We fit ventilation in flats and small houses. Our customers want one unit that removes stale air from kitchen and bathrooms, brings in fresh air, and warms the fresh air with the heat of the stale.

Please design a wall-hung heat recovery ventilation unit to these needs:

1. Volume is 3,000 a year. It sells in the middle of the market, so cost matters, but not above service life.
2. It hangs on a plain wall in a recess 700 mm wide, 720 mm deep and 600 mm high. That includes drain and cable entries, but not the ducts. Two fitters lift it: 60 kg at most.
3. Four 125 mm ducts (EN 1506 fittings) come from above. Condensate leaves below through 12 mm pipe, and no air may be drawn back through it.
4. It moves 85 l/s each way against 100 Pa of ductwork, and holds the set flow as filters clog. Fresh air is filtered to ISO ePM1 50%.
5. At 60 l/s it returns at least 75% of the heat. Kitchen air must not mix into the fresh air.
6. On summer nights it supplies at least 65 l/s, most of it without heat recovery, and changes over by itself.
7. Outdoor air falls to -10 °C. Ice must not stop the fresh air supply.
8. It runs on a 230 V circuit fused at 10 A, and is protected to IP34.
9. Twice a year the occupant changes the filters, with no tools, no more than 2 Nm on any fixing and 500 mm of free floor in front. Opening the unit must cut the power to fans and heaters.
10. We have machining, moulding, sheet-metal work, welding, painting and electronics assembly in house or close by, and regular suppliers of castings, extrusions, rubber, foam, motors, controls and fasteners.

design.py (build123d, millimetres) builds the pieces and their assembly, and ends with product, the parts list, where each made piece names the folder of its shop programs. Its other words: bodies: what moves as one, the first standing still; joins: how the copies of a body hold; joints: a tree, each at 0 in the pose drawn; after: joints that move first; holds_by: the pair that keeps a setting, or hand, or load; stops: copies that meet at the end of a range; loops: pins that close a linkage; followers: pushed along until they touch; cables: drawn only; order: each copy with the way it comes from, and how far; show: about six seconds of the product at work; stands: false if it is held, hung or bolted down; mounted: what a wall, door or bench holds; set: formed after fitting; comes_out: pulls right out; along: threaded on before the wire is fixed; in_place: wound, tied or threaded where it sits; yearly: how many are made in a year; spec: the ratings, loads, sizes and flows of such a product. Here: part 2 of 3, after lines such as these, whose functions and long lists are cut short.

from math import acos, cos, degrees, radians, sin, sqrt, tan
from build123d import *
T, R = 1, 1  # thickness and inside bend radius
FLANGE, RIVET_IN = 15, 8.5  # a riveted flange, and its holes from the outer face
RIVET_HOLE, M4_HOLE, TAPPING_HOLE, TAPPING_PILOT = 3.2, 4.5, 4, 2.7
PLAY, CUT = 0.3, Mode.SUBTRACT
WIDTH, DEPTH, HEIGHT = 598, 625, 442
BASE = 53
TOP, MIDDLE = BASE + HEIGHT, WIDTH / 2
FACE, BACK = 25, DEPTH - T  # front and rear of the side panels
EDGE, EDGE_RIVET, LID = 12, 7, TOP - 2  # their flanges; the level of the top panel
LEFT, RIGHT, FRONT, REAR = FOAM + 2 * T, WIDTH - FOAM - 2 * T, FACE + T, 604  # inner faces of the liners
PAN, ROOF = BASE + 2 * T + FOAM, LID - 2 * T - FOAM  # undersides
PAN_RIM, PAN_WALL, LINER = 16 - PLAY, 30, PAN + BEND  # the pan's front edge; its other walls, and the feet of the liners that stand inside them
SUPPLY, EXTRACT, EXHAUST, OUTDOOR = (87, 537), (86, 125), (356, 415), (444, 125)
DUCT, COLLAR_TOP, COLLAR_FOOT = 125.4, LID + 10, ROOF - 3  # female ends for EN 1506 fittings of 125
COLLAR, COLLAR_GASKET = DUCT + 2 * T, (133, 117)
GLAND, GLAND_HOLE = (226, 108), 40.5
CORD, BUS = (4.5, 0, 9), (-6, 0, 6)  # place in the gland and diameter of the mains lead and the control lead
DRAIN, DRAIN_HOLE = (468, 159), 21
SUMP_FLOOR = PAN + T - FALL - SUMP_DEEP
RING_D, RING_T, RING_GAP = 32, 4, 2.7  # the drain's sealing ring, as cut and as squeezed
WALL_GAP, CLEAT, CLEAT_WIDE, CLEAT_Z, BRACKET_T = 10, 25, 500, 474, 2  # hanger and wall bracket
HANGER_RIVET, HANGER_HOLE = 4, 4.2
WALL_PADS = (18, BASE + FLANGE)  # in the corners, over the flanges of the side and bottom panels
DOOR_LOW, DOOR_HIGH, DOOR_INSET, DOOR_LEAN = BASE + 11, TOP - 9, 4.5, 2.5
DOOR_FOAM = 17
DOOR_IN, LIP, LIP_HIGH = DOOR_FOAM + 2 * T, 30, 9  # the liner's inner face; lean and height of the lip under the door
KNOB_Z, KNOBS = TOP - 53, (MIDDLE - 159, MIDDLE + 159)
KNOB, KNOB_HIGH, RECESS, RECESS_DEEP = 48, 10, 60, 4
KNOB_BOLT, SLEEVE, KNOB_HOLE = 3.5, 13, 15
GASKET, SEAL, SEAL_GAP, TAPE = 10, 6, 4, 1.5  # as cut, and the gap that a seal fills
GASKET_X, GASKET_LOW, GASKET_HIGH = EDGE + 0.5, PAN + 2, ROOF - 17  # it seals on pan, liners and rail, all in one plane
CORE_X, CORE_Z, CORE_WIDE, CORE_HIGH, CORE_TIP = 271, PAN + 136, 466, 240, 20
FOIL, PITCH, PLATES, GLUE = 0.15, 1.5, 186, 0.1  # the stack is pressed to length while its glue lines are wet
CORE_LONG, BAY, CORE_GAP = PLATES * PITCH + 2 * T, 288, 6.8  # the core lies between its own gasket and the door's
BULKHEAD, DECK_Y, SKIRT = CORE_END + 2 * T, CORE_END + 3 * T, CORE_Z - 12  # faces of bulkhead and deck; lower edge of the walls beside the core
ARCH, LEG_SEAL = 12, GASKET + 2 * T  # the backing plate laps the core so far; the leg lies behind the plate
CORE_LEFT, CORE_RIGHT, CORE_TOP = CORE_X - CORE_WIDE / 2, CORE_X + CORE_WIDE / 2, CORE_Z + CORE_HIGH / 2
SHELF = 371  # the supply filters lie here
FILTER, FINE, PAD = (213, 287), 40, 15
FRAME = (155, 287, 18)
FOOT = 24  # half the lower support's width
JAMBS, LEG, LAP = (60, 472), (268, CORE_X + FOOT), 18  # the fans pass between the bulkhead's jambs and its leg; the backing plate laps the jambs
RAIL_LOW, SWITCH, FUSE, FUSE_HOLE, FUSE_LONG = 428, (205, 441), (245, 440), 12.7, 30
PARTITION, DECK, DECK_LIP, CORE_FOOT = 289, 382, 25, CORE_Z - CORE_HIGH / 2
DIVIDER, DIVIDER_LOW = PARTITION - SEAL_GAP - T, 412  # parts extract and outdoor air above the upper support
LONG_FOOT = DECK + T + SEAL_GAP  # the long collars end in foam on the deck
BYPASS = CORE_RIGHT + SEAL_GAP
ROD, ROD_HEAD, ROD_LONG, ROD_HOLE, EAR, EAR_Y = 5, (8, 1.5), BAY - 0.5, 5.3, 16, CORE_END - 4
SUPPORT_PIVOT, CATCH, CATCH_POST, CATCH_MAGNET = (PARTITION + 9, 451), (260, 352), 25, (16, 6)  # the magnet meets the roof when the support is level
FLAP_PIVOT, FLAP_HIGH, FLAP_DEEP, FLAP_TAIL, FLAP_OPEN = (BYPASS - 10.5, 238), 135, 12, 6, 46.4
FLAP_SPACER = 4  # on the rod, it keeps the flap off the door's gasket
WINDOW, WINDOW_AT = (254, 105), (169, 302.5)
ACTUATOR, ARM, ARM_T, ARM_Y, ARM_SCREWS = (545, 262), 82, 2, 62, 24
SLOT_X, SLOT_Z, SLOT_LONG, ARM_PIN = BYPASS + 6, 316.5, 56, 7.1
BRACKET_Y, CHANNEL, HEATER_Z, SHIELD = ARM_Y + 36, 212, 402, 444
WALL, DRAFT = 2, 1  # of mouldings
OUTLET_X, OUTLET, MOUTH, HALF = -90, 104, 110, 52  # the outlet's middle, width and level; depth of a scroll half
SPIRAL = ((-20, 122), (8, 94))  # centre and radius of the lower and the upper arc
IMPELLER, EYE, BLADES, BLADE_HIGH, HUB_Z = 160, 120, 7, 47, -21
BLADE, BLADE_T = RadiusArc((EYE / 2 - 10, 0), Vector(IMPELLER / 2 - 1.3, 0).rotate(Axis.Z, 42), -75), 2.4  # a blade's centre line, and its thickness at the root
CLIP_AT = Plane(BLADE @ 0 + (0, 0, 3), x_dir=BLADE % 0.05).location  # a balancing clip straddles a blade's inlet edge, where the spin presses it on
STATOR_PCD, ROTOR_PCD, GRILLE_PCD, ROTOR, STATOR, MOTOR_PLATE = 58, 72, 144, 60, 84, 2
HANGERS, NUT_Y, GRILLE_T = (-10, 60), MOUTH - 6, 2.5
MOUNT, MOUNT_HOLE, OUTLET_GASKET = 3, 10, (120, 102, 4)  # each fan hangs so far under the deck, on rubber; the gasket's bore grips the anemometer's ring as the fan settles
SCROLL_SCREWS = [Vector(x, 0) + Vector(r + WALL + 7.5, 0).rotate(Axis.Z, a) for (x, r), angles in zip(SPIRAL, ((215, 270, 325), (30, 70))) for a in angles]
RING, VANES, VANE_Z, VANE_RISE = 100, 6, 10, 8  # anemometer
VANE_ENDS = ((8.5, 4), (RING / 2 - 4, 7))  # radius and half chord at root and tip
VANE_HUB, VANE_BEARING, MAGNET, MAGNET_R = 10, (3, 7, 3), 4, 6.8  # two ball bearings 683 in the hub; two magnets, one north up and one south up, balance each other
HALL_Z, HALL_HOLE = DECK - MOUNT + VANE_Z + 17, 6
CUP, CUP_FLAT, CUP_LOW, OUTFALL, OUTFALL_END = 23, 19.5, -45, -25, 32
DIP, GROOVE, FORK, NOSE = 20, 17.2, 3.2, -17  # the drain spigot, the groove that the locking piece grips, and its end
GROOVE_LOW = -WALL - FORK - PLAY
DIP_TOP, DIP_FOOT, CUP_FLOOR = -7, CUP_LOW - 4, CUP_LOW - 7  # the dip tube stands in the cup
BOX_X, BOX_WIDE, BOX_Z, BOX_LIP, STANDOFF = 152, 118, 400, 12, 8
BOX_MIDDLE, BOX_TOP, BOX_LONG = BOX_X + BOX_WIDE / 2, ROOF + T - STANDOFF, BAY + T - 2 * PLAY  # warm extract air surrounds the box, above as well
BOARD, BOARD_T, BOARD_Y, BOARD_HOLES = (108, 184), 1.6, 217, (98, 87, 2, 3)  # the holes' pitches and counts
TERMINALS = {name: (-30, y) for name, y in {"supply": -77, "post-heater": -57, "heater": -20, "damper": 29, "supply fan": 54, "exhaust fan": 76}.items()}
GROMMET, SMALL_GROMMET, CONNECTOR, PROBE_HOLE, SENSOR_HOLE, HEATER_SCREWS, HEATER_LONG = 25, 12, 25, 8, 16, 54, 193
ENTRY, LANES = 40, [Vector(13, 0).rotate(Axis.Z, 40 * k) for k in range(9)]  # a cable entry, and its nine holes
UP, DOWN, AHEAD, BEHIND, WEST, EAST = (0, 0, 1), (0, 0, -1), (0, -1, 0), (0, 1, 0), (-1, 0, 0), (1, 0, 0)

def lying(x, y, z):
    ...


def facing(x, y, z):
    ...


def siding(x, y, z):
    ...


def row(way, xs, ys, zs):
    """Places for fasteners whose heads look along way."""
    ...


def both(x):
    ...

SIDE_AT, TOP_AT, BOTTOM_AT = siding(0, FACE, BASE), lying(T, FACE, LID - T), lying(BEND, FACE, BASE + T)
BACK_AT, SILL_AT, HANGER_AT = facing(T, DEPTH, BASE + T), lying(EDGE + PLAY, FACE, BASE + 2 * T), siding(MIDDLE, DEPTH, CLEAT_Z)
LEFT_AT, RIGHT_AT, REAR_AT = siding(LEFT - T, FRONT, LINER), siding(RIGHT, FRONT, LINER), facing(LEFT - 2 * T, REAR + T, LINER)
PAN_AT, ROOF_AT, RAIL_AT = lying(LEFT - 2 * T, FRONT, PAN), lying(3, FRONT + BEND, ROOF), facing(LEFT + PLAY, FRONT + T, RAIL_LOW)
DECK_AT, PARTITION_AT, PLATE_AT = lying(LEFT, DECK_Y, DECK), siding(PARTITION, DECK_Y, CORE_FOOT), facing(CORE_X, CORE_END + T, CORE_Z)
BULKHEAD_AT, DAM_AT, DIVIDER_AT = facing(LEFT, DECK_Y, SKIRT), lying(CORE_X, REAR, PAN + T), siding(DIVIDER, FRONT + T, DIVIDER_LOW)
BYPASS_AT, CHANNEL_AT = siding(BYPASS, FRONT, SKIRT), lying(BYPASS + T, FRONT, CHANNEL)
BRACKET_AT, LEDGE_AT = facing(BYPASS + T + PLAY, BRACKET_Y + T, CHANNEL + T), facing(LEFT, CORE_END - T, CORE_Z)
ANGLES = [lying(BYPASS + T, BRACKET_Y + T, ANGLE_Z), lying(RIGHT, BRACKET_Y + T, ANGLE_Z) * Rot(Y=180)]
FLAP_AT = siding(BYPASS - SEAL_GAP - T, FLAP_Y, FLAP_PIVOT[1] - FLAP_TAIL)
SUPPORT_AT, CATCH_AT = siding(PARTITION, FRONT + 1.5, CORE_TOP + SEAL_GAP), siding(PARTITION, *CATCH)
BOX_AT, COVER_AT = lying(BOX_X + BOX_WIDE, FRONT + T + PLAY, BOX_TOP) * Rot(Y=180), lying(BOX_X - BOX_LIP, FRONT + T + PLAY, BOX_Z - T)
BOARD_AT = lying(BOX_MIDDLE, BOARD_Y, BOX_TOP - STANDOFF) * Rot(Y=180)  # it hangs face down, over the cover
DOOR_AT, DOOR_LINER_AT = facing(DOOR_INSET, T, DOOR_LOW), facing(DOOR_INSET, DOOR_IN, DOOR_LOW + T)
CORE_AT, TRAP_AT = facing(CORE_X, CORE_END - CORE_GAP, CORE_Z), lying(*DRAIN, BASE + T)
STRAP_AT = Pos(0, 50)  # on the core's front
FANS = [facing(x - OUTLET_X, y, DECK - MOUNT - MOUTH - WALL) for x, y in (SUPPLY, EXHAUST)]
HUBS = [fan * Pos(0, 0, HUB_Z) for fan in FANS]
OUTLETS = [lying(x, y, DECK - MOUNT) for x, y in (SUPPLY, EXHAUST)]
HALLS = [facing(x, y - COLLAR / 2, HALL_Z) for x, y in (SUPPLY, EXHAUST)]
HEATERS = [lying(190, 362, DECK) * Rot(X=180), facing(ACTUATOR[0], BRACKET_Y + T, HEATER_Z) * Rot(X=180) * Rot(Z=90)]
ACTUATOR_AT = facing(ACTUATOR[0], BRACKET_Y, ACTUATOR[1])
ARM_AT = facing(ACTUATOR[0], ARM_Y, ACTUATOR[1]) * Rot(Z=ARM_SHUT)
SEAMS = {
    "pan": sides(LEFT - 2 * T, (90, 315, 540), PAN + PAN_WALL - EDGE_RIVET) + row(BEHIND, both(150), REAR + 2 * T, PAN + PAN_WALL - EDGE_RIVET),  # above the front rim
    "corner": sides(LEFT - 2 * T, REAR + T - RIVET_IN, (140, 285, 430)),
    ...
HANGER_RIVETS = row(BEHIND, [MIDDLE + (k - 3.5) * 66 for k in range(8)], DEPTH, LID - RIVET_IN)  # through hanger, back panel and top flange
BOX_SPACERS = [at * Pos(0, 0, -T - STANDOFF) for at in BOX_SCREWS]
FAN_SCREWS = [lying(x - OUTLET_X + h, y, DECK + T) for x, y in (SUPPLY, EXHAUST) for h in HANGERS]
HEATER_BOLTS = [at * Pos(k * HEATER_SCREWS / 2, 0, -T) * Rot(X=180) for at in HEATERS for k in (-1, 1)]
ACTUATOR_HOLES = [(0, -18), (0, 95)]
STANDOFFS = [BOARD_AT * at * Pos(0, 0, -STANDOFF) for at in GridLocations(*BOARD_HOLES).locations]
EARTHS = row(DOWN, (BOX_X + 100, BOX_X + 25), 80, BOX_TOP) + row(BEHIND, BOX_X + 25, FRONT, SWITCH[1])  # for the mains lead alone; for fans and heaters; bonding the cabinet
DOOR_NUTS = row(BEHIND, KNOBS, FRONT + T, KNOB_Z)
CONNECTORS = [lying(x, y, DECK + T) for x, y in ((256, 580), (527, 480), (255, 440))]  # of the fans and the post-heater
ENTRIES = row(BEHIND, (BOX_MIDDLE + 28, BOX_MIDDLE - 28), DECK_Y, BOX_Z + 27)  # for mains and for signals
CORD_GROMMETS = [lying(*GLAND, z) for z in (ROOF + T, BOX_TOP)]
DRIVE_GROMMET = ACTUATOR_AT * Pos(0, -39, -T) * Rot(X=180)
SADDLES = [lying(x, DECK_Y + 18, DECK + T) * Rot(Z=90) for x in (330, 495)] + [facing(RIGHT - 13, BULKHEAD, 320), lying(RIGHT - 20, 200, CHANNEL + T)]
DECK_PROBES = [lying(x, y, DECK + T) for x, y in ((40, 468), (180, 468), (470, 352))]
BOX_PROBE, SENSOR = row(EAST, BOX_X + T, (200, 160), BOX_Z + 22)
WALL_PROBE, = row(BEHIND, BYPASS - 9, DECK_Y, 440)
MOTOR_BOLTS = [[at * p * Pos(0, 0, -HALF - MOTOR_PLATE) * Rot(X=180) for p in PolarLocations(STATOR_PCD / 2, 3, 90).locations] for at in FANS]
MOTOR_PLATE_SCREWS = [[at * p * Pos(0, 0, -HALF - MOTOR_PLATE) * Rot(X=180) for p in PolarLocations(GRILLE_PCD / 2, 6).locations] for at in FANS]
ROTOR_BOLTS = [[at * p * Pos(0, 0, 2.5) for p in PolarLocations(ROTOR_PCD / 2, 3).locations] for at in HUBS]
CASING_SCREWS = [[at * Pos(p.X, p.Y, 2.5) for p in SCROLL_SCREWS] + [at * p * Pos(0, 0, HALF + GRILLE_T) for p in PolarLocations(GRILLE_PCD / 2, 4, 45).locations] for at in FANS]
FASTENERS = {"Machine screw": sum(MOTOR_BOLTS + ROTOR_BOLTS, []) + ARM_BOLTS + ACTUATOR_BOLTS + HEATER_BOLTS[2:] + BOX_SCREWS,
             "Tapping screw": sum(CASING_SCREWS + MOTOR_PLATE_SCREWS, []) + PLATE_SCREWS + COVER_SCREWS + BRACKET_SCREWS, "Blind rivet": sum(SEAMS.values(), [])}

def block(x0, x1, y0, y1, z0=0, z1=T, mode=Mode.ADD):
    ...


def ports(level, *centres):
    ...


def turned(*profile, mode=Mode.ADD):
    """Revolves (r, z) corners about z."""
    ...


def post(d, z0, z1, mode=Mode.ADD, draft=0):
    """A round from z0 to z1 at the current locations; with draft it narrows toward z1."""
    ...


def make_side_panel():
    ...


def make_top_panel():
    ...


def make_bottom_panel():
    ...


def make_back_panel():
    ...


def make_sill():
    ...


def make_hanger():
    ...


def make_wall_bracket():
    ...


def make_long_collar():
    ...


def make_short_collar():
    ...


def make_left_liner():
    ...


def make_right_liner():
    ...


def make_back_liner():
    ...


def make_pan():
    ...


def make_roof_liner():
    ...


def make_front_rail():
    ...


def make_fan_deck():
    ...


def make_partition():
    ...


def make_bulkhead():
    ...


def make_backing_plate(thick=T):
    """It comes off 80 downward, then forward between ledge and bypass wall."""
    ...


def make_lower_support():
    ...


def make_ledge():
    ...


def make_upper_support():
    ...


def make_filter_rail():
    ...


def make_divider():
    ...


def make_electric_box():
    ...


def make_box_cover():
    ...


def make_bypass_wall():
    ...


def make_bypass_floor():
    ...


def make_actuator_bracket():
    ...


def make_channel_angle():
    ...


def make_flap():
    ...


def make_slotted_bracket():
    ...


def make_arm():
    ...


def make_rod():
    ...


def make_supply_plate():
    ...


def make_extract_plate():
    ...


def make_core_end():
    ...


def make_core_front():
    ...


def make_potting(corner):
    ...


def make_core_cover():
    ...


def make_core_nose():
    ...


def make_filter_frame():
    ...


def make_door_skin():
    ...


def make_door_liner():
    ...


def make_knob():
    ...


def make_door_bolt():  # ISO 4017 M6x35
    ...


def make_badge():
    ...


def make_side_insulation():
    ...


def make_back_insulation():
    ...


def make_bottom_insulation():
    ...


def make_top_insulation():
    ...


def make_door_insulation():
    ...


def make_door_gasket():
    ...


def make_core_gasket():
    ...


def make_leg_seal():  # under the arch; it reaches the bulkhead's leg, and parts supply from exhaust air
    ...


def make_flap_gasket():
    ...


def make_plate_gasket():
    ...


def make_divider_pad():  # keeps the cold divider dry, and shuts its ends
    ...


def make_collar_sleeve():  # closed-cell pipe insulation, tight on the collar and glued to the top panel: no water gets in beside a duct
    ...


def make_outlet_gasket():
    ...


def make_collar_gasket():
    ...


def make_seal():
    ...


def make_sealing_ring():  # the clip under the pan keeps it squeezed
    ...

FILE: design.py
# Fans
def spiral(grow, top):
    """The scroll's outline, grown by so much, with its outlet running up to top."""
    (x0, r0), (x1, r1) = SPIRAL
    throat = OUTLET_X + OUTLET / 2 + grow
    tongue = (throat, sqrt((r1 + grow) ** 2 - (throat - x1) ** 2))
    with BuildSketch() as outline:
        with BuildLine():
            Polyline(tongue, (throat, top), (x0 - r0 - grow, top), (x0 - r0 - grow, 0))
            CenterArc((x0, 0), r0 + grow, 180, 180)
            TangentArc((x1 + r1 + grow, 0), tongue, tangent=(0, 1))
        make_face()
    return outline.sketch

def scroll_body(grow):
    with BuildPart() as body:
        extrude(spiral(grow, MOUTH + 40), HALF - WALL + grow, taper=DRAFT)
        fillet(body.edges().group_by(Axis.Z)[-1], 16 + grow)
    return body.part


def scroll_half():
    """What the two halves share: shell, seam flange, screw ears, and two hangers with half a nut pocket each."""
    shell, room = split(scroll_body(WALL), Plane.XZ.offset(-MOUTH)), scroll_body(0)
    hangers = [Pos(x, MOUTH + WALL) * Rot(X=90) for x in HANGERS]
    with BuildPart() as half:
        with Locations(hangers):
            post(10.5, 0, 34)
        with BuildSketch(), Locations([(x, NUT_Y + 2.35) for x in HANGERS]):
            Rectangle(13, 9.4)
        extrude(amount=7, taper=DRAFT)
        split(bisect_by=Plane.XY)
        with BuildSketch():
            add(spiral(WALL + 4, MOUTH - 8))
            with Locations(SCROLL_SCREWS):
                Circle(6)
        extrude(amount=2.5)
        with Locations(hangers):
            post(5.5, 0, 34, CUT)
        with Locations([(x, NUT_Y + 2.35) for x in HANGERS]):
            Box(8.2, 4.7, 9.6, mode=CUT)
        add(shell)
        add(room, mode=CUT)
    return half.part


def make_scroll_front():
    bell, shell = EYE / 2 - 2, scroll_half()
    with BuildPart() as half:
        add(shell)
        turned((0, HALF - 19), (bell, HALF - 19), (bell + 0.6, HALF - 7), (bell + 6, HALF - 1), (0, HALF - 1))
        turned((0, HALF - 19), (bell - 1.8, HALF - 19), (bell - 1.4, HALF - 6), (bell + 4, HALF), (0, HALF), mode=CUT)
        with PolarLocations(GRILLE_PCD / 2, 4, 45):
            post(7.5, HALF - 1, HALF - 9, draft=DRAFT)
            post(TAPPING_PILOT, HALF, HALF - 9, CUT)
        with Locations(SCROLL_SCREWS):
            post(TAPPING_HOLE, 0, 2.5, CUT)
    return half.part


def make_scroll_back():
    shell = scroll_half().mirror(Plane.XY)
    with BuildPart() as half:
        add(shell)
        with Locations(SCROLL_SCREWS):
            post(7.5, -2, -9, draft=DRAFT)
            post(TAPPING_PILOT, 0, -9, CUT)
        with PolarLocations(GRILLE_PCD / 2, 6):
            post(7.5, 1 - HALF, 9 - HALF, draft=DRAFT)
            post(TAPPING_PILOT, -HALF, 9 - HALF, CUT)
        post(STATOR + 2, -HALF, WALL - HALF, CUT)
    return half.part


def make_motor_plate():
    with BuildPart() as plate:  # takes the motor's weight out to the stiff rim of the scroll
        with BuildSketch():
            RegularPolygon(GRILLE_PCD / 2 + 8, 6)
            fillet(vertices(), 7)
            Circle(12, mode=CUT)  # for the motor's leads
            with PolarLocations(STATOR_PCD / 2, 3, 90):
                Circle(M4_HOLE / 2, mode=CUT)
            with PolarLocations(GRILLE_PCD / 2, 6):
                Circle(M4_HOLE / 2, mode=CUT)
        extrude(amount=MOTOR_PLATE)
    return plate.part


def make_impeller():
    with BuildPart() as impeller:  # screwed fast to the rotor, and then balanced with it to ISO 21940 G6.3 by clips
        turned((ROTOR / 2 + 0.2, 0), (IMPELLER / 2, 0), (IMPELLER / 2, 2.5), (ROTOR / 2 + 0.2, 2.5))
        with BuildSketch(Plane.XY.offset(2.5)), PolarLocations(0, BLADES):
            SlotArc(BLADE.edge(), BLADE_T)
        extrude(amount=BLADE_HIGH - 2.5, taper=0.6)
        with PolarLocations(ROTOR_PCD / 2, 3):
            post(M4_HOLE, 0, 2.5, CUT)
    return impeller.part


def make_shroud():
    eye, rim = EYE / 2, IMPELLER / 2
    with BuildPart() as shroud:  # the lip centres it on the blade tips
        turned((eye + 2, 0), (rim - 0.4, 0), (rim - 0.4, -1.5), (rim + 1.6, -1.5), (rim + 1.6, 2), (eye + 3, 2), (eye + 2, 3), (eye + 1.8, 10), (eye, 10), (eye + 0.2, 2))
    return shroud.part


def make_grille():
    with BuildPart() as grille:
        with BuildSketch():
            for r in range(EYE // 2 + 4, 8, -10):
                Circle(r + 0.8)
                Circle(r - 0.8, mode=CUT)
            with PolarLocations(0, 2, 45, 180):
                Rectangle(GRILLE_PCD, 3)
            with PolarLocations(GRILLE_PCD / 2 - 2, 4, 45):
                SlotOverall(14, 10)
            with PolarLocations(GRILLE_PCD / 2, 4, 45):
                Circle(TAPPING_HOLE / 2, mode=CUT)
        extrude(amount=GRILLE_T)
    return grille.part


def make_anemometer_frame():
    wide, long = OUTLET + 2 * WALL + 0.1, 2 * HALF + 0.1
    with BuildPart() as frame:  # its square skirt fits over the scroll's mouth and holds it shut; the outlet gasket keeps it down
        with BuildSketch(Plane.XY.offset(-WALL)):
            RectangleRounded(wide + 2 * WALL, long + 2 * WALL, 18)
        extrude(amount=-6, taper=DRAFT)
        with BuildSketch(Plane.XY.offset(-WALL)):
            RectangleRounded(wide + 2 * WALL, long + 2 * WALL, 18)
            Circle(OUTLET_GASKET[0] / 2 + 1)
        extrude(amount=WALL)
        with BuildSketch(Plane.XY.offset(-WALL)):
            RectangleRounded(wide, long, 16)
        extrude(amount=-6, taper=-0.6, mode=CUT)
        post(RING + 2 * WALL + 0.6, 0, 22, draft=DRAFT)
        post(RING + 0.6, 22, -WALL, CUT, draft=0.6)
        with BuildSketch(Plane.XY.offset(-WALL)), PolarLocations(0, 2, 45, 180):
            Rectangle(RING + 2, 2.4)
        extrude(amount=6, taper=2)
        post(8, -WALL, VANE_Z - 1, draft=DRAFT)
        post(2.9, -WALL, VANE_Z, CUT)
    return frame.part

def make_vane_wheel():
    _, seat, wide = VANE_BEARING
    with BuildPart() as wheel:
        post(20, 0, VANE_HUB, draft=DRAFT)
        turned((5.2, 0), (8.2, 0), (8.1, 6), (5.3, 6), mode=CUT)
        for k in range(VANES):
            for radius, half in VANE_ENDS:
                with BuildSketch(Plane.YZ.rotated((0, 0, k * 360 / VANES)).offset(radius)):
                    Polygon((-half, 0), (half, VANE_RISE), (half, VANE_RISE + WALL), (-half, WALL), align=None)
            loft()
        post(seat - 1, 0, VANE_HUB, CUT)
        post(seat - 0.08, 0, wide, CUT)
        post(seat - 0.08, VANE_HUB - wide, VANE_HUB, CUT)
        with PolarLocations(MAGNET_R, 2):
            post(MAGNET - 0.1, VANE_HUB - 2, VANE_HUB, CUT)
    return wheel.part

# Trap
def cup_section(inset, level):
    with BuildSketch(Plane.XY.offset(level)) as section:
        Circle(CUP - inset)
        with Locations((inset - CUP_FLAT, 0)):
            Rectangle(CUP, 2 * CUP, align=(Align.MAX, Align.CENTER), mode=CUT)
    return section.sketch


def make_trap_body():
    outfall = Pos(0, 0, OUTFALL) * Rot(Y=90)
    with BuildPart() as body:
        extrude(cup_section(0, CUP_LOW), -CUP_LOW)
        turned((0, CUP_LOW), (CUP + 0.5, CUP_LOW), (CUP + 0.5, CUP_LOW + WALL), (CUP_FLAT - 0.5, CUP_LOW + WALL + 0.3), (0, CUP_LOW + WALL + 0.3))
        post(2 * CUP - 3.2, CUP_LOW, CUP_LOW - 0.6)  # centres the cap
        with BuildSketch(Plane.YZ.offset(CUP - 2.5)), Locations((0, -19.5)):
            Rectangle(13, 37)
        extrude(amount=4, taper=2)
        with Locations(outfall):
            post(21, CUP - 4, OUTFALL_END, draft=DRAFT)
        extrude(cup_section(2.4, CUP_LOW - 0.6), 0.6 - CUP_LOW - WALL, taper=0.6, mode=CUT)
        with Locations(outfall):
            post(14.5, 15, OUTFALL_END, CUT)
            post(16, OUTFALL_END - 10, OUTFALL_END, CUT)  # M16 x 1.5
        post(DIP + 0.6, 0, -WALL, CUT)
        block(-CUP, -15, -11.7, 11.7, -WALL - FORK - 0.2, -WALL, CUT)
    return body.part


def make_trap_cap():
    with BuildPart() as cap:
        turned((0, -9), (15.5, -9), (CUP + 0.5, -1.5), (CUP + 0.5, 0), (CUP - 1.5, 0), (CUP - 1.5, -0.7), (14.7, CUP_FLOOR - CUP_LOW), (0, CUP_FLOOR - CUP_LOW))
    return cap.part


def make_drain_spigot():  # its mouth lies in the sump, 4.8 under the pan's floor
    top = SUMP_FLOOR + RING_GAP - BASE - T
    with BuildPart() as spigot:
        post(RING_D + 4, top, top + 1.5)
        post(DIP, top, NOSE, draft=DRAFT)
        chamfer(spigot.edges().sort_by(Axis.Z)[0], 1.2)
        post(DIP - 5, top + 1.5, NOSE, CUT, draft=DRAFT)
        turned((GROOVE / 2, -WALL), (DIP, -WALL), (DIP, GROOVE_LOW), (GROOVE / 2, GROOVE_LOW), mode=CUT)
    return spigot.part


def make_dip_tube():  # its mouth seals on the spigot's taper
    with BuildPart() as tube:
        with PolarLocations(0, 3):
            block(11, 14.4, -0.9, 0.9, CUP_FLOOR, DIP_FOOT + 3)
        post(DIP + 3.6, DIP_FOOT, DIP_TOP, draft=0.6)
        post(DIP + 0.1, DIP_FOOT, DIP_TOP, CUT, draft=0.6)
    return tube.part


def make_locking_piece():
    with BuildPart() as lock:
        with BuildSketch(Plane.XY.offset(-WALL)), Locations((-CUP_FLAT - 1.7, 0)):
            Rectangle(3.4, 30)
        extrude(amount=-39.5, taper=0.7)
        with BuildSketch(Plane.XY.offset(-WALL)):  # the fork snaps round the spigot's groove
            with Locations((-CUP_FLAT - 1, 0)):
                Rectangle(30, 23, align=(Align.MIN, Align.CENTER))
            Circle(GROOVE / 2 + 0.1, mode=CUT)
            Polygon((0, -8.1), (4, -8.1), (10, -9.5), (10, 9.5), (4, 8.1), (0, 8.1), align=None, mode=CUT)
        extrude(amount=-FORK)
    return lock.part


def make_main_board():
    with BuildPart() as board:
        with BuildSketch():
            Rectangle(*BOARD)
            with GridLocations(*BOARD_HOLES):
                Circle(1.6, mode=CUT)
        extrude(amount=BOARD_T)
    return board.part


# Bought parts
def make_screw(d, long, head, high):
    with BuildPart() as screw:
        turned((0, -long), (d / 2, -long), (d / 2, 0), (head / 2, 0), (head / 2, high * 0.5), (head * 0.3, high), (0, high))
    return screw.part


def make_washer(d, bore, high):
    with BuildPart() as washer:
        turned((bore / 2, 0), (d / 2, 0), (d / 2, high), (bore / 2, high))
    return washer.part


def make_nut(flats, bore, high):
    with BuildPart() as nut:
        with BuildSketch():
            RegularPolygon(flats / 2, 6, major_radius=False, rotation=30)
            Circle(bore / 2, mode=CUT)
        extrude(amount=high)
    return nut.part


def make_clinch_nut():
    with BuildPart() as nut:
        turned((3, -0.9), (4.35, -0.9), (4.35, 0), (5.5, 0), (5.5, 4), (3, 4))
    return nut.part


def make_rivet(d, grip, head):
    with BuildPart() as rivet:
        r = d / 2
        turned((0, -grip - 2.5), (r, -grip - 2.5), (r + 0.7, -grip - 1), (r + 0.7, -grip), (r, -grip), (r, 0), (head / 2, 0), (head / 2 - 0.8, 0.3 * d - 0.1),
               (r - 0.5, 0.3 * d), (r - 0.5, -1.5), (0, -1.5))
    return rivet.part


def make_grommet(hole, *cables):
    """cables: place and diameter of each that it closes round."""
    with BuildPart() as grommet:
        r = hole / 2
        turned((0, -3), (r, -3), (r + 1, -T), (r, -T), (r, 0), (r + 2, 0), (r + 2, 2), (0, 2))
        for x, y, d in cables:
            with Locations((x, y)):
                post(d, -3, 2, CUT)
    return grommet.part


def make_connector():  # socket and plug, mated
    with BuildPart() as connector:
        r = CONNECTOR / 2
        turned((0, -24), (r - 1.5, -24), (r - 0.4, -5), (r + 0.5, -1.1), (r, -1.1), (r, 0), (r + 2, 0), (r + 2, 2), (r - 1, 2), (r - 1, 8), (0, 8))
    return connector.part


def make_saddle():
    with BuildPart() as saddle:
        block(-11, 11, -8, 8, 0, 2)
        block(-11, 11, -2, 2, 2, 14)
        block(-9.5, 9.5, -2, 2, 2, 12.5, CUT)
    return saddle.part


def make_fan_mount():
    with BuildPart() as mount:
        r, low = MOUNT_HOLE / 2, -T - MOUNT
        turned((2.65, low), (r + 0.5, low), (r + 1.5, -T), (r, -T), (r, 0), (8, 0), (8, MOUNT), (2.65, MOUNT))
    return mount.part


def make_balance_clip():
    with BuildPart() as clip:
        for half, mode in ((BLADE_T / 2 + 0.4, Mode.ADD), (BLADE_T / 2, CUT)):
            block(-half, 6, -half, half, 0, 6, mode)
    return clip.part


def make_pull_loop():
    with BuildPart() as loop:  # folded flat behind the door
        with BuildSketch(Plane.YZ):
            Polygon((-100, 0), (10, 0), (10, 2), (-12, 2), (-95, 5), (-100, 5), align=None)
            Polygon((-99, 1), (-14, 1), (-95, 4), (-99, 4), align=None, mode=CUT)
        extrude(amount=12.5, both=True)
        post(4.3, 0, 2, CUT)
    return loop.part


def make_catch_magnet():
    with BuildPart() as magnet:
        post(CATCH_MAGNET[0], 0, CATCH_MAGNET[1])
        post(4, 0, -6)
    return magnet.part


def make_fuse_holder():
    with BuildPart() as holder:
        r = FUSE_HOLE / 2
        turned((0, -FUSE_LONG), (r - 1, -FUSE_LONG), (r - 0.4, -5), (r + 0.5, -1.1), (r, -1.1), (r, 0), (7.5, 0), (7.5, 2), (5, 2), (5, 4), (0, 4))
        block(-4, 4, -0.6, 0.6, 2.5, 4, CUT)
    return holder.part


def make_sealant():
    with BuildPart() as bead:
        with BuildSketch():
            Polygon((0, 0), (10, 0), (0, 10), align=None)
        extrude(amount=PAN_WALL / 2 - T)
    return bead.part


def make_dam_sealant():
    rail, long = make_lower_support(), REAR - FRONT - T
    with BuildPart() as bead:  # along the lower support's wet foot, and up both its ends
        block(FOOT + 10, FOOT + 18, -long, 0, 0, 3)
        for y in (-long, -6):
            block(FOOT - 2, FOOT + 10, y, y + 6, 0, CORE_FOOT - PAN - T)
        block(0, FOOT, T - long, 0, 0, PAN_WALL, CUT)
        add(rail, mode=CUT)
    return bead.part


def make_gland():
    with BuildPart() as gland:
        thread = [(r, 9 + 2 * k + dz) for k in range(6) for r, dz in ((19.8, 0), (21, 1))]
        turned((0, -12), (20, -12), (20, 0), (28.5, 0), (28.5, 2.5), (19.8, 2.5), *thread, (19.8, 22), (0, 22))
        for low, high in ((2.5, 9), (22, TOP + 35 - LID)):
            with BuildSketch(Plane.XY.offset(low)):
                RegularPolygon(23, 6, major_radius=False, rotation=30)
            extrude(amount=high - low)
        turned((22, high), (28, high - 6), (28, high), mode=CUT)
        post(30, high, high - 3, CUT)
        for x, y, d in (CORD, BUS):
            with Locations((x, y)):
                post(d, high, -12, CUT)
    return gland.part


def make_union():
    with BuildPart() as union:
        turned((6, -9), (8, -9), (8, 0), (13, 0), (13, 2), (11, 2), (11, 11), (6, 11))
        with Locations((0, 0, 6.5)), PolarLocations(11, 6):
            Box(2.4, 3, 9)
    return union.part


def make_stator():
    with BuildPart() as stator:
        post(STATOR, -HALF, HUB_Z - 8)
        post(8.2, HUB_Z - 8, HUB_Z - 22, CUT)
        with PolarLocations(STATOR_PCD / 2, 3, 90):
            post(4, -HALF, 9 - HALF, CUT)
    return stator.part


def make_rotor():
    with BuildPart() as rotor:
        turned((0, -21), (4, -21), (4, -7.8), (5.5, -7.8), (5.5, -7), (42, -7), (42, 0), (ROTOR / 2, 0), (ROTOR / 2, 26), (ROTOR / 2 - 6, 32), (0, 32))
        with PolarLocations(ROTOR_PCD / 2, 3):
            post(4, 0, -7, CUT)
    return rotor.part


def make_heater():
    with BuildPart() as heater:
        block(-35, 35, -16, 16, 0, 28)
        with BuildLine(Plane.XZ) as loops:
            for x in (-27, -9, 9, 27):
                Line((x, 28 if abs(x) > 9 else 50), (x, HEATER_LONG))
            for x, z, start in ((-18, HEATER_LONG, 0), (0, 50, 180), (18, HEATER_LONG, 0)):
                CenterArc((x, z), 9, start, 180)
        with BuildSketch(Plane.XY.offset(28)), Locations((-27, 0)):
            Circle(4)
        sweep(path=loops.wire())
        with GridLocations(18, 0, 4, 1):
            post(17, 56, HEATER_LONG - 6)
        with GridLocations(HEATER_SCREWS, 0, 2, 1):
            post(4, 0, 10, CUT)
    return heater.part


def make_actuator():
    with BuildPart() as actuator:
        with BuildSketch():
            Circle(29)
            Rectangle(54, 108, align=(Align.CENTER, Align.MIN))
        extrude(amount=28)
        post(12.2, 28, 14, CUT)
        with Locations(ACTUATOR_HOLES):
            post(4, 0, 10, CUT)
    return actuator.part


def make_actuator_hub():
    with BuildPart() as hub:
        turned((0, -21), (6, -21), (6, -7.8), (19, -7.8), (19, 0), (0, 0))
        with GridLocations(ARM_SCREWS, 0, 2, 1):
            post(4, 0, -7.8, CUT)
    return hub.part


def make_switch():
    with BuildPart() as switch:
        block(-9, 9, -9, 9, 0, 1.5)
        block(-7, 7, -7, 7, -24, 0)
        block(-7.6, 7.6, -3, 3, -4, -T)
        post(6.2, 1.5, -12, CUT)
    return switch.part


def make_pin(d, z0, z1):
    with BuildPart() as pin:
        post(d, z0, z1)
    return pin.part


def make_probe(d, long, tip=2.5):
    with BuildPart() as probe:
        turned((0, -long), (tip, -long), (tip, -5), (d / 2 - 0.4, -5), (d / 2 + 0.4, -1.1), (d / 2, -1.1), (d / 2, 0), (d / 2 + 2, 0), (d / 2 + 2, 4), (0, 4))
    return probe.part


def make_fine_filter():
    wide, long = FILTER
    crests = [(-wide / 2 + 1 + k * (wide - 2) / 30, 2 + (FINE - 5) * (k % 2)) for k in range(31)]
    with BuildPart() as panel:
        with BuildSketch():
            Rectangle(wide, long)
            Rectangle(wide - 4, long - 4, mode=CUT)
        extrude(amount=FINE)
        with BuildSketch(Plane.XZ):
            Polygon(*crests, *[(x, z + 2) for x, z in crests[::-1]], align=None)
        extrude(amount=long / 2 - 1, both=True)
    return panel.part


def make_pad(wide, long):
    with BuildPart() as pad:
        Box(wide, long, PAD, align=(Align.CENTER, Align.CENTER, Align.MIN))
    return pad.part


if __name__ == "__main__":
    turn = Pos(MIDDLE, (FACE + BACK) / 2) * Rot(Z=180) * Pos(-MIDDLE, -(FACE + BACK) / 2)
    core_y, filters_x = FRONT + BAY / 2, (PARTITION + T + BYPASS) / 2
    frame_at = Pos(CORE_LEFT, core_y, CORE_Z + CORE_TIP / 2) * Rot(Y=-45) * Pos(FRAME[0] / 2, 0)
    knobs = [facing(x, RECESS_DEEP, KNOB_Z) for x in KNOBS]
    rods = [facing(x, FRONT, z) for x, z in (FLAP_PIVOT, SUPPORT_PIVOT)]
    seal_y, filters_y = core_y + 1.5, FRONT + FILTER[1] / 2
    seals = [siding(CORE_LEFT - SEAL_GAP, seal_y, CORE_Z), siding(BYPASS - SEAL, seal_y, CORE_Z),
             lying(PARTITION + 10, seal_y, CORE_TOP + SEAL_GAP - SEAL) * Rot(Z=90), siding(DIVIDER + T, seal_y, DIVIDER_LOW + 10)]
    corners = [lying(x, y, PAN + T) * Rot(Z=90 * k) for k, (x, y) in enumerate(
        ((LEFT - T, FRONT + T), (RIGHT + T, FRONT + T), (RIGHT + T, REAR + T), (LEFT - T, REAR + T)))]
    corners += [at * Pos(0, 0, PAN_WALL / 2 - T) for at in corners[2:]]
    covers, noses = ([CORE_AT * Rot(Z=a) * at for a in (0, 180)] for at in (Pos(0, CORE_HIGH / 2), Pos(CORE_WIDE / 2, 0)))
    strap = CORE_AT * STRAP_AT * Pos(0, 0, CORE_LONG)
    bore, outside, wide = VANE_BEARING
    bearings = [at * Pos(0, 0, VANE_Z + z) for at in OUTLETS for z in (0, VANE_HUB - wide)]

    def copies(piece, places):
        return [place * piece for place in places]

    assembly = Compound(children=[
        *copies(make_side_panel(), [SIDE_AT, turn * SIDE_AT]),  # Side panel
        TOP_AT * make_top_panel(),  # Top panel-1
        BOTTOM_AT * make_bottom_panel(),  # Bottom panel-1
        BACK_AT * make_back_panel(),  # Back panel-1
        SILL_AT * make_sill(),  # Sill-1
        HANGER_AT * make_hanger(),  # Hanger-1
        HANGER_AT * make_wall_bracket(),  # Wall bracket-1
        *copies(make_pin(20, 0, -WALL_GAP), row(AHEAD, both(WALL_PADS[0]), DEPTH, WALL_PADS[1])),  # Wall pad
        *copies(make_long_collar(), ports(LONG_FOOT, SUPPLY, EXHAUST)),  # Long collar
        *copies(make_collar_gasket(), ports(DECK + T, SUPPLY, EXHAUST)),  # Collar gasket
        *copies(make_short_collar(), ports(COLLAR_FOOT, EXTRACT, OUTDOOR)),  # Short collar
        *copies(make_collar_sleeve(), ports(ROOF + T, SUPPLY, EXHAUST, EXTRACT, OUTDOOR)),  # Collar sleeve
        lying(*GLAND, LID) * make_gland(),  # Cable gland-1
        lying(*GLAND, LID - T - 7) * make_nut(50, 40, 7),  # Gland nut-1
        LEFT_AT * make_left_liner(),  # Left liner-1
        RIGHT_AT * make_right_liner(),  # Right liner-1
        REAR_AT * make_back_liner(),  # Back liner-1
        PAN_AT * make_pan(),  # Pan-1
        *copies(make_sealant(), corners),  # Corner sealant
        ROOF_AT * make_roof_liner(),  # Roof liner-1
        RAIL_AT * make_front_rail(),  # Front rail-1
        *copies(make_clinch_nut(), DOOR_NUTS),  # Door nut
        DECK_AT * make_fan_deck(),  # Fan deck-1
        PARTITION_AT * make_partition(),  # Partition-1
        BULKHEAD_AT * make_bulkhead(),  # Bulkhead-1
        PLATE_AT * make_backing_plate(),  # Backing plate-1
        PLATE_AT * Pos(0, 0, -TAPE) * make_plate_gasket(),  # Plate gasket-1
        DAM_AT * make_lower_support(),  # Lower support-1
        DAM_AT * make_dam_sealant(),  # Dam sealant-1
        DIVIDER_AT * make_divider(),  # Divider-1
        siding(DIVIDER - SEAL, FRONT + 0.2, DIVIDER_LOW) * make_divider_pad(),  # Divider pad-1
        CATCH_AT * make_washer(ARM_PIN, 4, CATCH_POST),  # Catch post-1
        CATCH_AT * Pos(0, 0, CATCH_POST) * make_catch_magnet(),  # Catch magnet-1
        LEDGE_AT * make_ledge(),  # Ledge-1
        SUPPORT_AT * make_upper_support(),  # Upper support-1
        *copies(make_filter_rail(), [lying(PARTITION + T, core_y - 1, SHELF - T), lying(BYPASS, core_y - 1, SHELF - T) * Rot(Z=180)]),  # Filter rail
        *copies(make_seal(), seals),  # Seal
        *copies(make_side_insulation(), [siding(x, FRONT + T, BASE + 2 * T) for x in (T, RIGHT + T)]),  # Side insulation
        facing(LEFT - T, BACK - T, BASE + 2 * T) * make_back_insulation(),  # Back insulation-1
        lying(LEFT - T, FRONT + T, BASE + 2 * T) * make_bottom_insulation(),  # Bottom insulation-1
        lying(3, FRONT + T, ROOF + T) * make_top_insulation(),  # Top insulation-1
        DOOR_AT * make_door_skin(),  # Door skin-1
        DOOR_LINER_AT * make_door_liner(),  # Door liner-1
        facing(DOOR_INSET + 2, T + DOOR_FOAM, DOOR_LOW + 2) * make_door_insulation(),  # Door insulation-1
        facing(GASKET_X, DOOR_IN + GASKET, GASKET_LOW) * make_door_gasket(),  # Door gasket-1
        facing(MIDDLE, 0, KNOB_Z) * make_badge(),  # Badge-1
        *copies(make_knob(), knobs),  # Knob
        *copies(make_door_bolt(), [at * Pos(0, 0, KNOB_BOLT) for at in knobs]),  # Door bolt
        CORE_AT * make_core_end(),  # Core end-1

        CORE_AT * Pos(0, 0, CORE_LONG - T) * make_core_front(),  # Core front-1
        *copies(make_supply_plate(), [CORE_AT * Pos(0, 0, T + GLUE / 2 + k * PITCH) for k in range(0, PLATES, 2)]),  # Supply plate
        *copies(make_extract_plate(), [CORE_AT * Pos(0, 0, T + GLUE / 2 + k * PITCH) for k in range(1, PLATES, 2)]),  # Extract plate
        *copies(make_core_cover(), covers),  # Core cover
        *copies(make_core_nose(), noses),  # Core nose
        *copies(make_potting(1), covers),  # Cover potting

        *copies(make_potting(-1), noses),  # Nose potting
        CORE_AT * Pos(0, 0, -GASKET) * make_core_gasket(),  # Core gasket-1
        CORE_AT * Pos((sum(LEG) - FLANGE) / 2 - CORE_X, -CORE_HIGH / 2, -LEG_SEAL) * make_leg_seal(),  # Leg seal-1
        strap * Pos(0, 0, -T) * make_pin(4, 0, 6),  # Loop stud-1
        strap * make_pull_loop(),  # Pull loop-1
        strap * Pos(0, 0, 2) * make_washer(9, 4.3, 0.8),  # Loop washer-1
        strap * Pos(0, 0, 2.8) * make_nut(7, 4, 2),  # Loop nut-1
        frame_at * make_filter_frame(),  # Filter frame-1
        frame_at * Pos(0, 0, WALL) * make_pad(FRAME[0] - 5, FRAME[1] - 5),  # Extract filter-1
        lying(filters_x, filters_y, SHELF) * make_fine_filter(),  # Fine filter-1
        lying(filters_x, filters_y, SHELF + FINE) * make_pad(*FILTER),  # Coarse filter-1
        *copies(make_scroll_front(), FANS),  # Scroll front
        *copies(make_scroll_back(), FANS),  # Scroll back
        *copies(make_motor_plate(), [at * Pos(0, 0, -HALF - MOTOR_PLATE) for at in FANS]),  # Motor plate
        *copies(make_stator(), FANS),  # Fan motor
        *copies(make_rotor(), HUBS),  # Fan rotor
        *copies(make_impeller(), HUBS),  # Impeller
        *copies(make_shroud(), [at * Pos(0, 0, BLADE_HIGH) for at in HUBS]),  # Shroud
        *copies(make_balance_clip(), [at * CLIP_AT for at in HUBS]),  # Balance clip
        *copies(make_grille(), [at * Pos(0, 0, HALF) for at in FANS]),  # Inlet grille
        *copies(make_nut(8, 5, 4.7), [at * Pos(x, NUT_Y) * Rot(X=-90) for at in FANS for x in HANGERS]),  # Fan nut
        *copies(make_fan_mount(), FAN_SCREWS),  # Fan mount
        *copies(make_screw(5, 16, 16, 12), [at * Pos(0, 0, MOUNT) for at in FAN_SCREWS]),  # Fan screw
        *copies(make_anemometer_frame(), OUTLETS),  # Anemometer frame
        *copies(make_outlet_gasket(), OUTLETS),  # Outlet gasket
        *copies(make_vane_wheel(), [at * Pos(0, 0, VANE_Z) for at in OUTLETS]),  # Vane wheel
        *copies(make_pin(bore, 0, 24), [at * Pos(0, 0, -WALL) for at in OUTLETS]),  # Vane pin
        *copies(make_washer(4.3, bore, wide), bearings),  # Vane bearing inner
        *copies(make_washer(outside, 4.4, wide), bearings),  # Vane bearing outer
        *copies(make_pin(MAGNET, 0, 2), [at * Pos(k * MAGNET_R, 0, VANE_Z + VANE_HUB - 2) for at in OUTLETS for k in (-1, 1)]),  # Magnet
        *copies(make_probe(HALL_HOLE, COLLAR / 2 - 4), HALLS),  # Hall sensor
        *copies(make_heater(), HEATERS),  # Heater
        *copies(make_screw(4, 8, 14, 10), HEATER_BOLTS[:2]),  # Heater screw
        BYPASS_AT * make_bypass_wall(),  # Bypass wall-1
        CHANNEL_AT * make_bypass_floor(),  # Bypass floor-1
        BRACKET_AT * make_actuator_bracket(),  # Actuator bracket-1
        *copies(make_channel_angle(), ANGLES),  # Channel angle
        FLAP_AT * make_flap(),  # Flap-1
        siding(BYPASS - SEAL_GAP, *WINDOW_AT) * make_flap_gasket(),  # Flap gasket-1
        facing(BYPASS - SEAL_GAP, ARM_Y + 4, SLOT_Z - SLOT_LONG / 2 - 6) * make_slotted_bracket(),  # Slotted bracket-1
        ACTUATOR_AT * make_actuator(),  # Actuator-1
        ARM_AT * make_actuator_hub(),  # Actuator hub-1
        ARM_AT * make_arm(),  # Arm-1
        ARM_AT * Pos(ARM, 0, ARM_T) * Rot(X=180) * make_washer(ARM_PIN, 4, 8),  # Arm pin-1
        *copies(make_rod(), rods),  # Rod
        rods[0] * Pos(0, 0, -T - FLAP_SPACER) * make_washer(10, ROD_HOLE, FLAP_SPACER),  # Flap spacer-1
        *copies(make_washer(11, ROD, 1), [at * Pos(0, 0, FRONT - EAR_Y - T - 1.2) for at in rods]),  # Rod clip
        BOX_AT * make_electric_box(),  # Electric box-1
        COVER_AT * make_box_cover(),  # Box cover-1
        *copies(make_washer(ARM_PIN, 4, STANDOFF), BOX_SPACERS),  # Box spacer
        BOARD_AT * make_main_board(),  # Main board-1
        *copies(make_washer(4.2, 3, STANDOFF), STANDOFFS),  # Standoff
        *copies(make_screw(3, 6, 5.6, 2.4), [at * Pos(0, 0, STANDOFF + BOARD_T) for at in STANDOFFS]),  # Board screw
        *copies(make_pin(4, 0, 12), EARTHS),  # Earth stud
        *copies(make_washer(9, 4.3, 2), [at * Pos(0, 0, T) for at in EARTHS]),  # Earth tag
        *copies(make_nut(7, 4, 3.2), [at * Pos(0, 0, T + 2) for at in EARTHS]),  # Earth nut
        facing(FUSE[0], FRONT, FUSE[1]) * make_fuse_holder(),  # Fuse holder-1
        facing(SWITCH[0], FRONT, SWITCH[1]) * make_switch(),  # Door switch-1
        facing(SWITCH[0], FRONT, SWITCH[1]) * make_pin(6, -11.5, FRONT - DOOR_IN),  # Switch plunger-1
        *copies(make_grommet(GROMMET, CORD, BUS), CORD_GROMMETS),  # Grommet
        *copies(make_grommet(ENTRY, *[(p.X, p.Y, 6) for p in LANES]), ENTRIES),  # Cable entry
        DRIVE_GROMMET * make_grommet(SMALL_GROMMET, (0, 0, 5)),  # Small grommet-1
        *copies(make_connector(), CONNECTORS),  # Deck connector
        *copies(make_saddle(), SADDLES),  # Cable saddle
        *copies(make_probe(PROBE_HOLE, 40), DECK_PROBES + [BOX_PROBE, WALL_PROBE]),  # Temperature probe
        SENSOR * make_probe(SENSOR_HOLE, 50, tip=7),  # Air sensor-1
        TRAP_AT * make_trap_body(),  # Trap body-1
        TRAP_AT * Pos(0, 0, CUP_LOW) * make_trap_cap(),  # Trap cap-1
        TRAP_AT * make_drain_spigot(),  # Drain spigot-1
        TRAP_AT * make_dip_tube(),  # Dip tube-1
        lying(*DRAIN, SUMP_FLOOR - T - 1) * make_washer(36, DIP - 0.2, 1),  # Spigot clip-1
        TRAP_AT * make_locking_piece(),  # Locking piece-1
        TRAP_AT * Pos(OUTFALL_END, 0, OUTFALL) * Rot(Y=90) * make_union(),  # Hose union-1
        lying(*DRAIN, SUMP_FLOOR) * make_sealing_ring(),  # Sealing ring-1
        *copies(make_screw(4, 8, 8, 3.1), FASTENERS["Machine screw"]),  # Machine screw
        *copies(make_screw(3.5, 9.5, 6.6, 2.9), FASTENERS["Tapping screw"]),  # Tapping screw
        *copies(make_rivet(3, 2 * T, 5.6), FASTENERS["Blind rivet"]),  # Blind rivet
        *copies(make_rivet(HANGER_RIVET, 2 * T + BRACKET_T, 7.5), [at * Pos(0, 0, BRACKET_T) for at in HANGER_RIVETS]),  # Hanger rivet
    ])


def made(material, finish, *names, **more):
    return {name: {"folder": name.lower().replace(" ", "_"), "material": material, "finish": finish, **more} for name in names}


def unit(name, material, finish, grams, *threads):
    return {"bought": name, "material": material, "finish": finish, "grams": grams, "threads": list(threads)}


def thread(male, d, pitch, z0, z1, at=(0, 0)):
    return {"male": male, "d": d, "pitch": pitch, "from": [at[0], at[1], z0], "to": [at[0], at[1], z1]}


def tapped(spots, z0, z1):
    return [thread(False, 4, 0.7, z0, z1, tuple(spot.position)) for spot in spots]


def each(piece, *numbers):
    return [f"{piece}-{k}" for k in numbers]


def named(piece, spots):
    return each(piece, *[FASTENERS[piece].index(spot) + 1 for spot in spots])


def put(way, travel, *copies):
    return {"put": list(copies), "from": way, "travel": travel}


def drive(piece, spots):
    """A step for each way that these fasteners go in."""
    ways = [tuple(round(v) for v in spot.z_axis.direction) for spot in spots]
    return [put(way, 12, *named(piece, [s for s, w in zip(spots, ways) if w == way])) for way in dict.fromkeys(ways)]


def rivet(*seams):
    return drive("Blind rivet", [spot for seam in seams for spot in SEAMS[seam]])


def group(name, first, *steps):
    return {"group": name, "steps": [{"put": [first]}, *steps]}


def lead(d, colour, *points, sheath="plastic"):
    """A cable through these points; its ends run straight at their neighbours."""
    points = [Vector(p) for p in points]
    ways = [(b - a).normalized() for a, b in zip(points[:1] + points, points[1:] + points[-1:])]
    return {"d": d, "finish": f"{colour} {sheath}", "through": [["frame", list(p), list(w)] for p, w in zip(points, ways)]}


def on_board(at, above=0):
    return (BOARD_AT * Pos(*at, BOARD_T + above)).position


def through_entry(entry, k):
    hole = (ENTRIES[entry] * Pos(LANES[k])).position
    return [hole + (0, -12), hole + (0, 10)]


def off_board(at, entry, k):
    """From a terminal of the board through hole k of a cable entry."""
    return [on_board(at, (12, 0)[entry]), on_board(at, 24), *through_entry(entry, k)]


def off_earth(k):
    tag = (EARTHS[1] * Pos(0, 0, 2)).position + (0, 4)
    return [tag, tag + (10 + 2 * k, 14, -20), (BOX_X + 86 + k, 130, BOX_Z + 15), (BOX_X + 86 + k, 280, BOX_Z + 15), *through_entry(0, k)]


def to_deck(k, side):
    """Over the deck to the socket of a fan (0, 1) or the post-heater (2)."""
    at = CONNECTORS[k].position + (side * 6, 0)
    way_round = [[(250, 450, 440 + 6 * side)], [(280, 342, 440 + 6 * side), (440, 345, 440 + 6 * side)], []][k]
    return [*way_round, at + (0, -12, 40), at + (0, 0, 20), at + (0, 0, 8)]


def from_plug(k, side):
    """From its plug under the deck to the motor or the heater."""
    at = CONNECTORS[k].position + (side * 6, 0, -24)
    if k == 2:
        return [at, at + (0, 0, -12), *[(HEATERS[0] * Pos(x, 6 * side, 20)).position for x in (50, 35)]]
    back = (FANS[k] * Pos(side * 6, 0, -HALF)).position
    return [at, at + (0, 0, -6), (at.X, back.Y + 8, at.Z - 22), back + (40, 11, 40 - 6 * side), back + (16, 11.5, 16), back + (4, 7, 4), back]


def into_channel(side):
    """Through the saddles: along the deck, and down the bypass channel behind and below its heater."""
    first, second, third, fourth = ([(at * Pos(6 * side, y, 7)).position for y in (10, -10)] for at in SADDLES)
    x = third[0].X
    return [*first, *second, (x - 14, DECK_Y + 16 + 6 * side, DECK + 9), (x, DECK_Y, DECK + 9), (x, BULKHEAD - 7, DECK - 8), *third, (x, BULKHEAD - 20, CHANNEL + 22), *fourth]


def to_probe(at):
    return [(at * Pos(0, 0, 16)).position, (at * Pos(0, 0, 4)).position]


STEEL, WHITE, ZINC = "galvanised steel DX51D", "#f4f4f2 paint", "zinc steel"
MOTOR, DAMPER = "EC external-rotor fan motor 230 V 100 W 4000 rpm, PWM input", "damper actuator 230 V 2 Nm 1.5 W, three-wire, self-locking"
SAFETY = "snap-in door switch 250 V 16 A with return spring"
VANE_BALLS, EARTH = "stainless ball bearing 683-ZZ, 3 x 7 x 3, MC5 clearance, light oil", "#9acd32"
STACK = ["Core end-1", *[f"{kind} plate-{k + 1}" for k in range(PLATES // 2) for kind in ("Supply", "Extract")], "Core front-1"]
CASING = each("Core cover", 1, 2) + each("Core nose", 1, 2)
BEDS = each("Cover potting", 1, 2) + each("Nose potting", 1, 2)
SEALANT = each("Corner sealant", *range(1, 7)) + ["Dam sealant-1"]
COLLARS = each("Long collar", 1, 2) + each("Short collar", 1, 2)
DOOR_WAY, DOOR_OFF, KNOB_OFF, PULLED = (0, -sin(radians(LIP)), cos(radians(LIP))), 480, 285 * 360, 300
UNDONE = {"knob 1": KNOB_OFF, "knob 2": KNOB_OFF}
OPENED = {**UNDONE, "door": DOOR_OFF}
SWITCH_TAG, FUSE_TAG = Vector(SWITCH[0], FRONT + 24, SWITCH[1]), Vector(FUSE[0], FRONT + FUSE_LONG, FUSE[1])
CORD_END, BUS_IN = (Vector(*GLAND, BOX_TOP - 14) + cable[:2] for cable in (CORD, BUS))
SUPPLY_PADS = [on_board(TERMINALS["supply"], 12) + (0, k * 3.8) for k in (1, -1)]
TAGS = [(at * Pos(0, 0, 2)).position for at in EARTHS]


def fan_steps(k):
    pair = (2 * k - 1, 2 * k)
    return [group(f"impeller {k}", f"Impeller-{k}", put(AHEAD, 20, f"Shroud-{k}")),
            group(f"vanes {k}", f"Vane wheel-{k}", *[put(way, 10, f"Vane bearing inner-{n}", f"Vane bearing outer-{n}") for way, n in zip((DOWN, UP), pair)],
                  put(UP, 25, f"Vane pin-{k}"), put(UP, 10, *each("Magnet", *pair))),
            group(f"anemometer {k}", f"Anemometer frame-{k}", put(UP, 30, f"@vanes {k}")),
            group(f"motor {k}", f"Motor plate-{k}", put(AHEAD, 20, f"Fan motor-{k}", f"Fan rotor-{k}"), *drive("Machine screw", MOTOR_BOLTS[k - 1])),
            group(f"fan {k}", f"Scroll back-{k}", put(BEHIND, 80, f"@motor {k}"), *drive("Tapping screw", MOTOR_PLATE_SCREWS[k - 1]),
                  put(AHEAD, 70, f"@impeller {k}"), *drive("Machine screw", ROTOR_BOLTS[k - 1]), {"put": [f"Balance clip-{k}"], "path": [list((HUBS[0] * CLIP_AT).x_axis.direction * -8), [0, -60, 0]]},
                  put(AHEAD, 20, *each("Fan nut", *pair)), put(AHEAD, 60, f"Scroll front-{k}"), put(AHEAD, 20, f"Inlet grille-{k}"),
                  *drive("Tapping screw", CASING_SCREWS[k - 1]), put(UP, 20, f"@anemometer {k}"))]


product = {
    "name": "Heat recovery ventilation unit",
    "yearly": 3000,
    "pieces": {
        **made(STEEL, WHITE, "Side panel", "Top panel", "Bottom panel", "Back panel", "Door skin", "Long collar", "Short collar"),
        **made(STEEL, "light grey paint", "Pan", "Lower support"),
        **made(STEEL, ZINC, "Sill", "Hanger", "Wall bracket", "Left liner", "Right liner", "Back liner", "Roof liner", "Front rail", "Fan deck",
               "Partition", "Bulkhead", "Backing plate", "Divider", "Ledge", "Upper support", "Filter rail", "Door liner", "Bypass wall", "Bypass floor",
               "Actuator bracket", "Channel angle", "Flap", "Slotted bracket", "Arm", "Electric box", "Box cover", "Motor plate"),
        **made("stainless steel 304", "stainless steel", "Rod"),
        **made("aluminium 3003-H14", "aluminium", "Supply plate", "Extract plate", "Core end", "Core front", "Core cover", "Core nose"),

        **made("foam", "#d8d2b8 plastic", "Side insulation", "Back insulation", "Bottom insulation", "Top insulation", "Door insulation"),
        **made("foam", "dark grey rubber", "Flap gasket", "Collar sleeve", "Sealing ring"),
        **made("foam VMQ", "dark grey rubber", "Door gasket", "Plate gasket", "Core gasket", "Leg seal", "Collar gasket", "Outlet gasket", "Divider pad", "Seal"),  # soft silicone sponge, for the heaters' warmth
        **made("PP V0", "black plastic", "Scroll front", "Scroll back", "Inlet grille", "Anemometer frame", "Filter frame"),
        **made("PA6-GF30", "dark grey plastic", "Impeller", "Shroud"),
        **made("acetal (POM)", "#d0d0d0 plastic", "Locking piece", "Vane wheel"),
        **made("PA6", "#c4c4c4 plastic", "Knob"),
        **made("ABS", "#e6e6e6 plastic", "Badge", "Drain spigot"),
        **made("PP", "#dcdcdc plastic", "Trap cap", "Dip tube"),

        **made("PP", "#dcdcdc plastic", "Trap body", threads=[{"male": False, "d": 16, "pitch": 1.5, "from": [OUTFALL_END, 0, OUTFALL], "to": [OUTFALL_END - 10, 0, OUTFALL]}]),
        **made("FR4", "green", "Main board"),
        "Fan motor": unit(MOTOR, "aluminium", "aluminium", 450, *tapped(PolarLocations(STATOR_PCD / 2, 3, 90).locations, -HALF, 9 - HALF)),
        "Fan rotor": unit(MOTOR, "steel", "blackened steel", 350, *tapped(PolarLocations(ROTOR_PCD / 2, 3).locations, 0, -7)),
        "Actuator": unit(DAMPER, "PC", "#e8701a plastic", 200, *tapped(Locations(ACTUATOR_HOLES).locations, 0, 10)),
        "Actuator hub": unit(DAMPER, "PA6-GF30", "black plastic", 20, *tapped(GridLocations(ARM_SCREWS, 0, 2, 1).locations, 0, -7.8)),
        "Heater": unit("finned tubular air heater 230 V 900 W with 90 C thermostat and 130 C thermal cut-out", "stainless steel 304", "stainless steel", 450,
                       *tapped(GridLocations(HEATER_SCREWS, 0, 2, 1).locations, 0, 10)),
        "Door switch": unit(SAFETY, "PA6", "black plastic", 10),
        "Switch plunger": unit(SAFETY, "PA6", "white plastic", 1),
        "Fuse holder": unit("snap-in panel fuse holder 5 x 20, 250 V, with T10A fuse", "PA6", "black plastic", 8),
        "Hall sensor": unit("Hall sensor probe 5 V, latching at 3 mT or less, push-in 6 mm", "PA6", "black plastic", 4),
        "Temperature probe": unit("NTC temperature probe 47 kOhm, push-in 8 mm", "PA6", "black plastic", 4),
        "Extract filter": unit("air filter pad ISO Coarse 75%, 150 x 282 x 15", "felt", "white", 15),
        "Coarse filter": unit("air filter pad ISO Coarse 75%, 213 x 287 x 15", "felt", "white", 20),
        "Fine filter": unit("pleated air filter ISO ePM1 50%, 213 x 287 x 40", "card", "#efe9d8 plastic", 180),
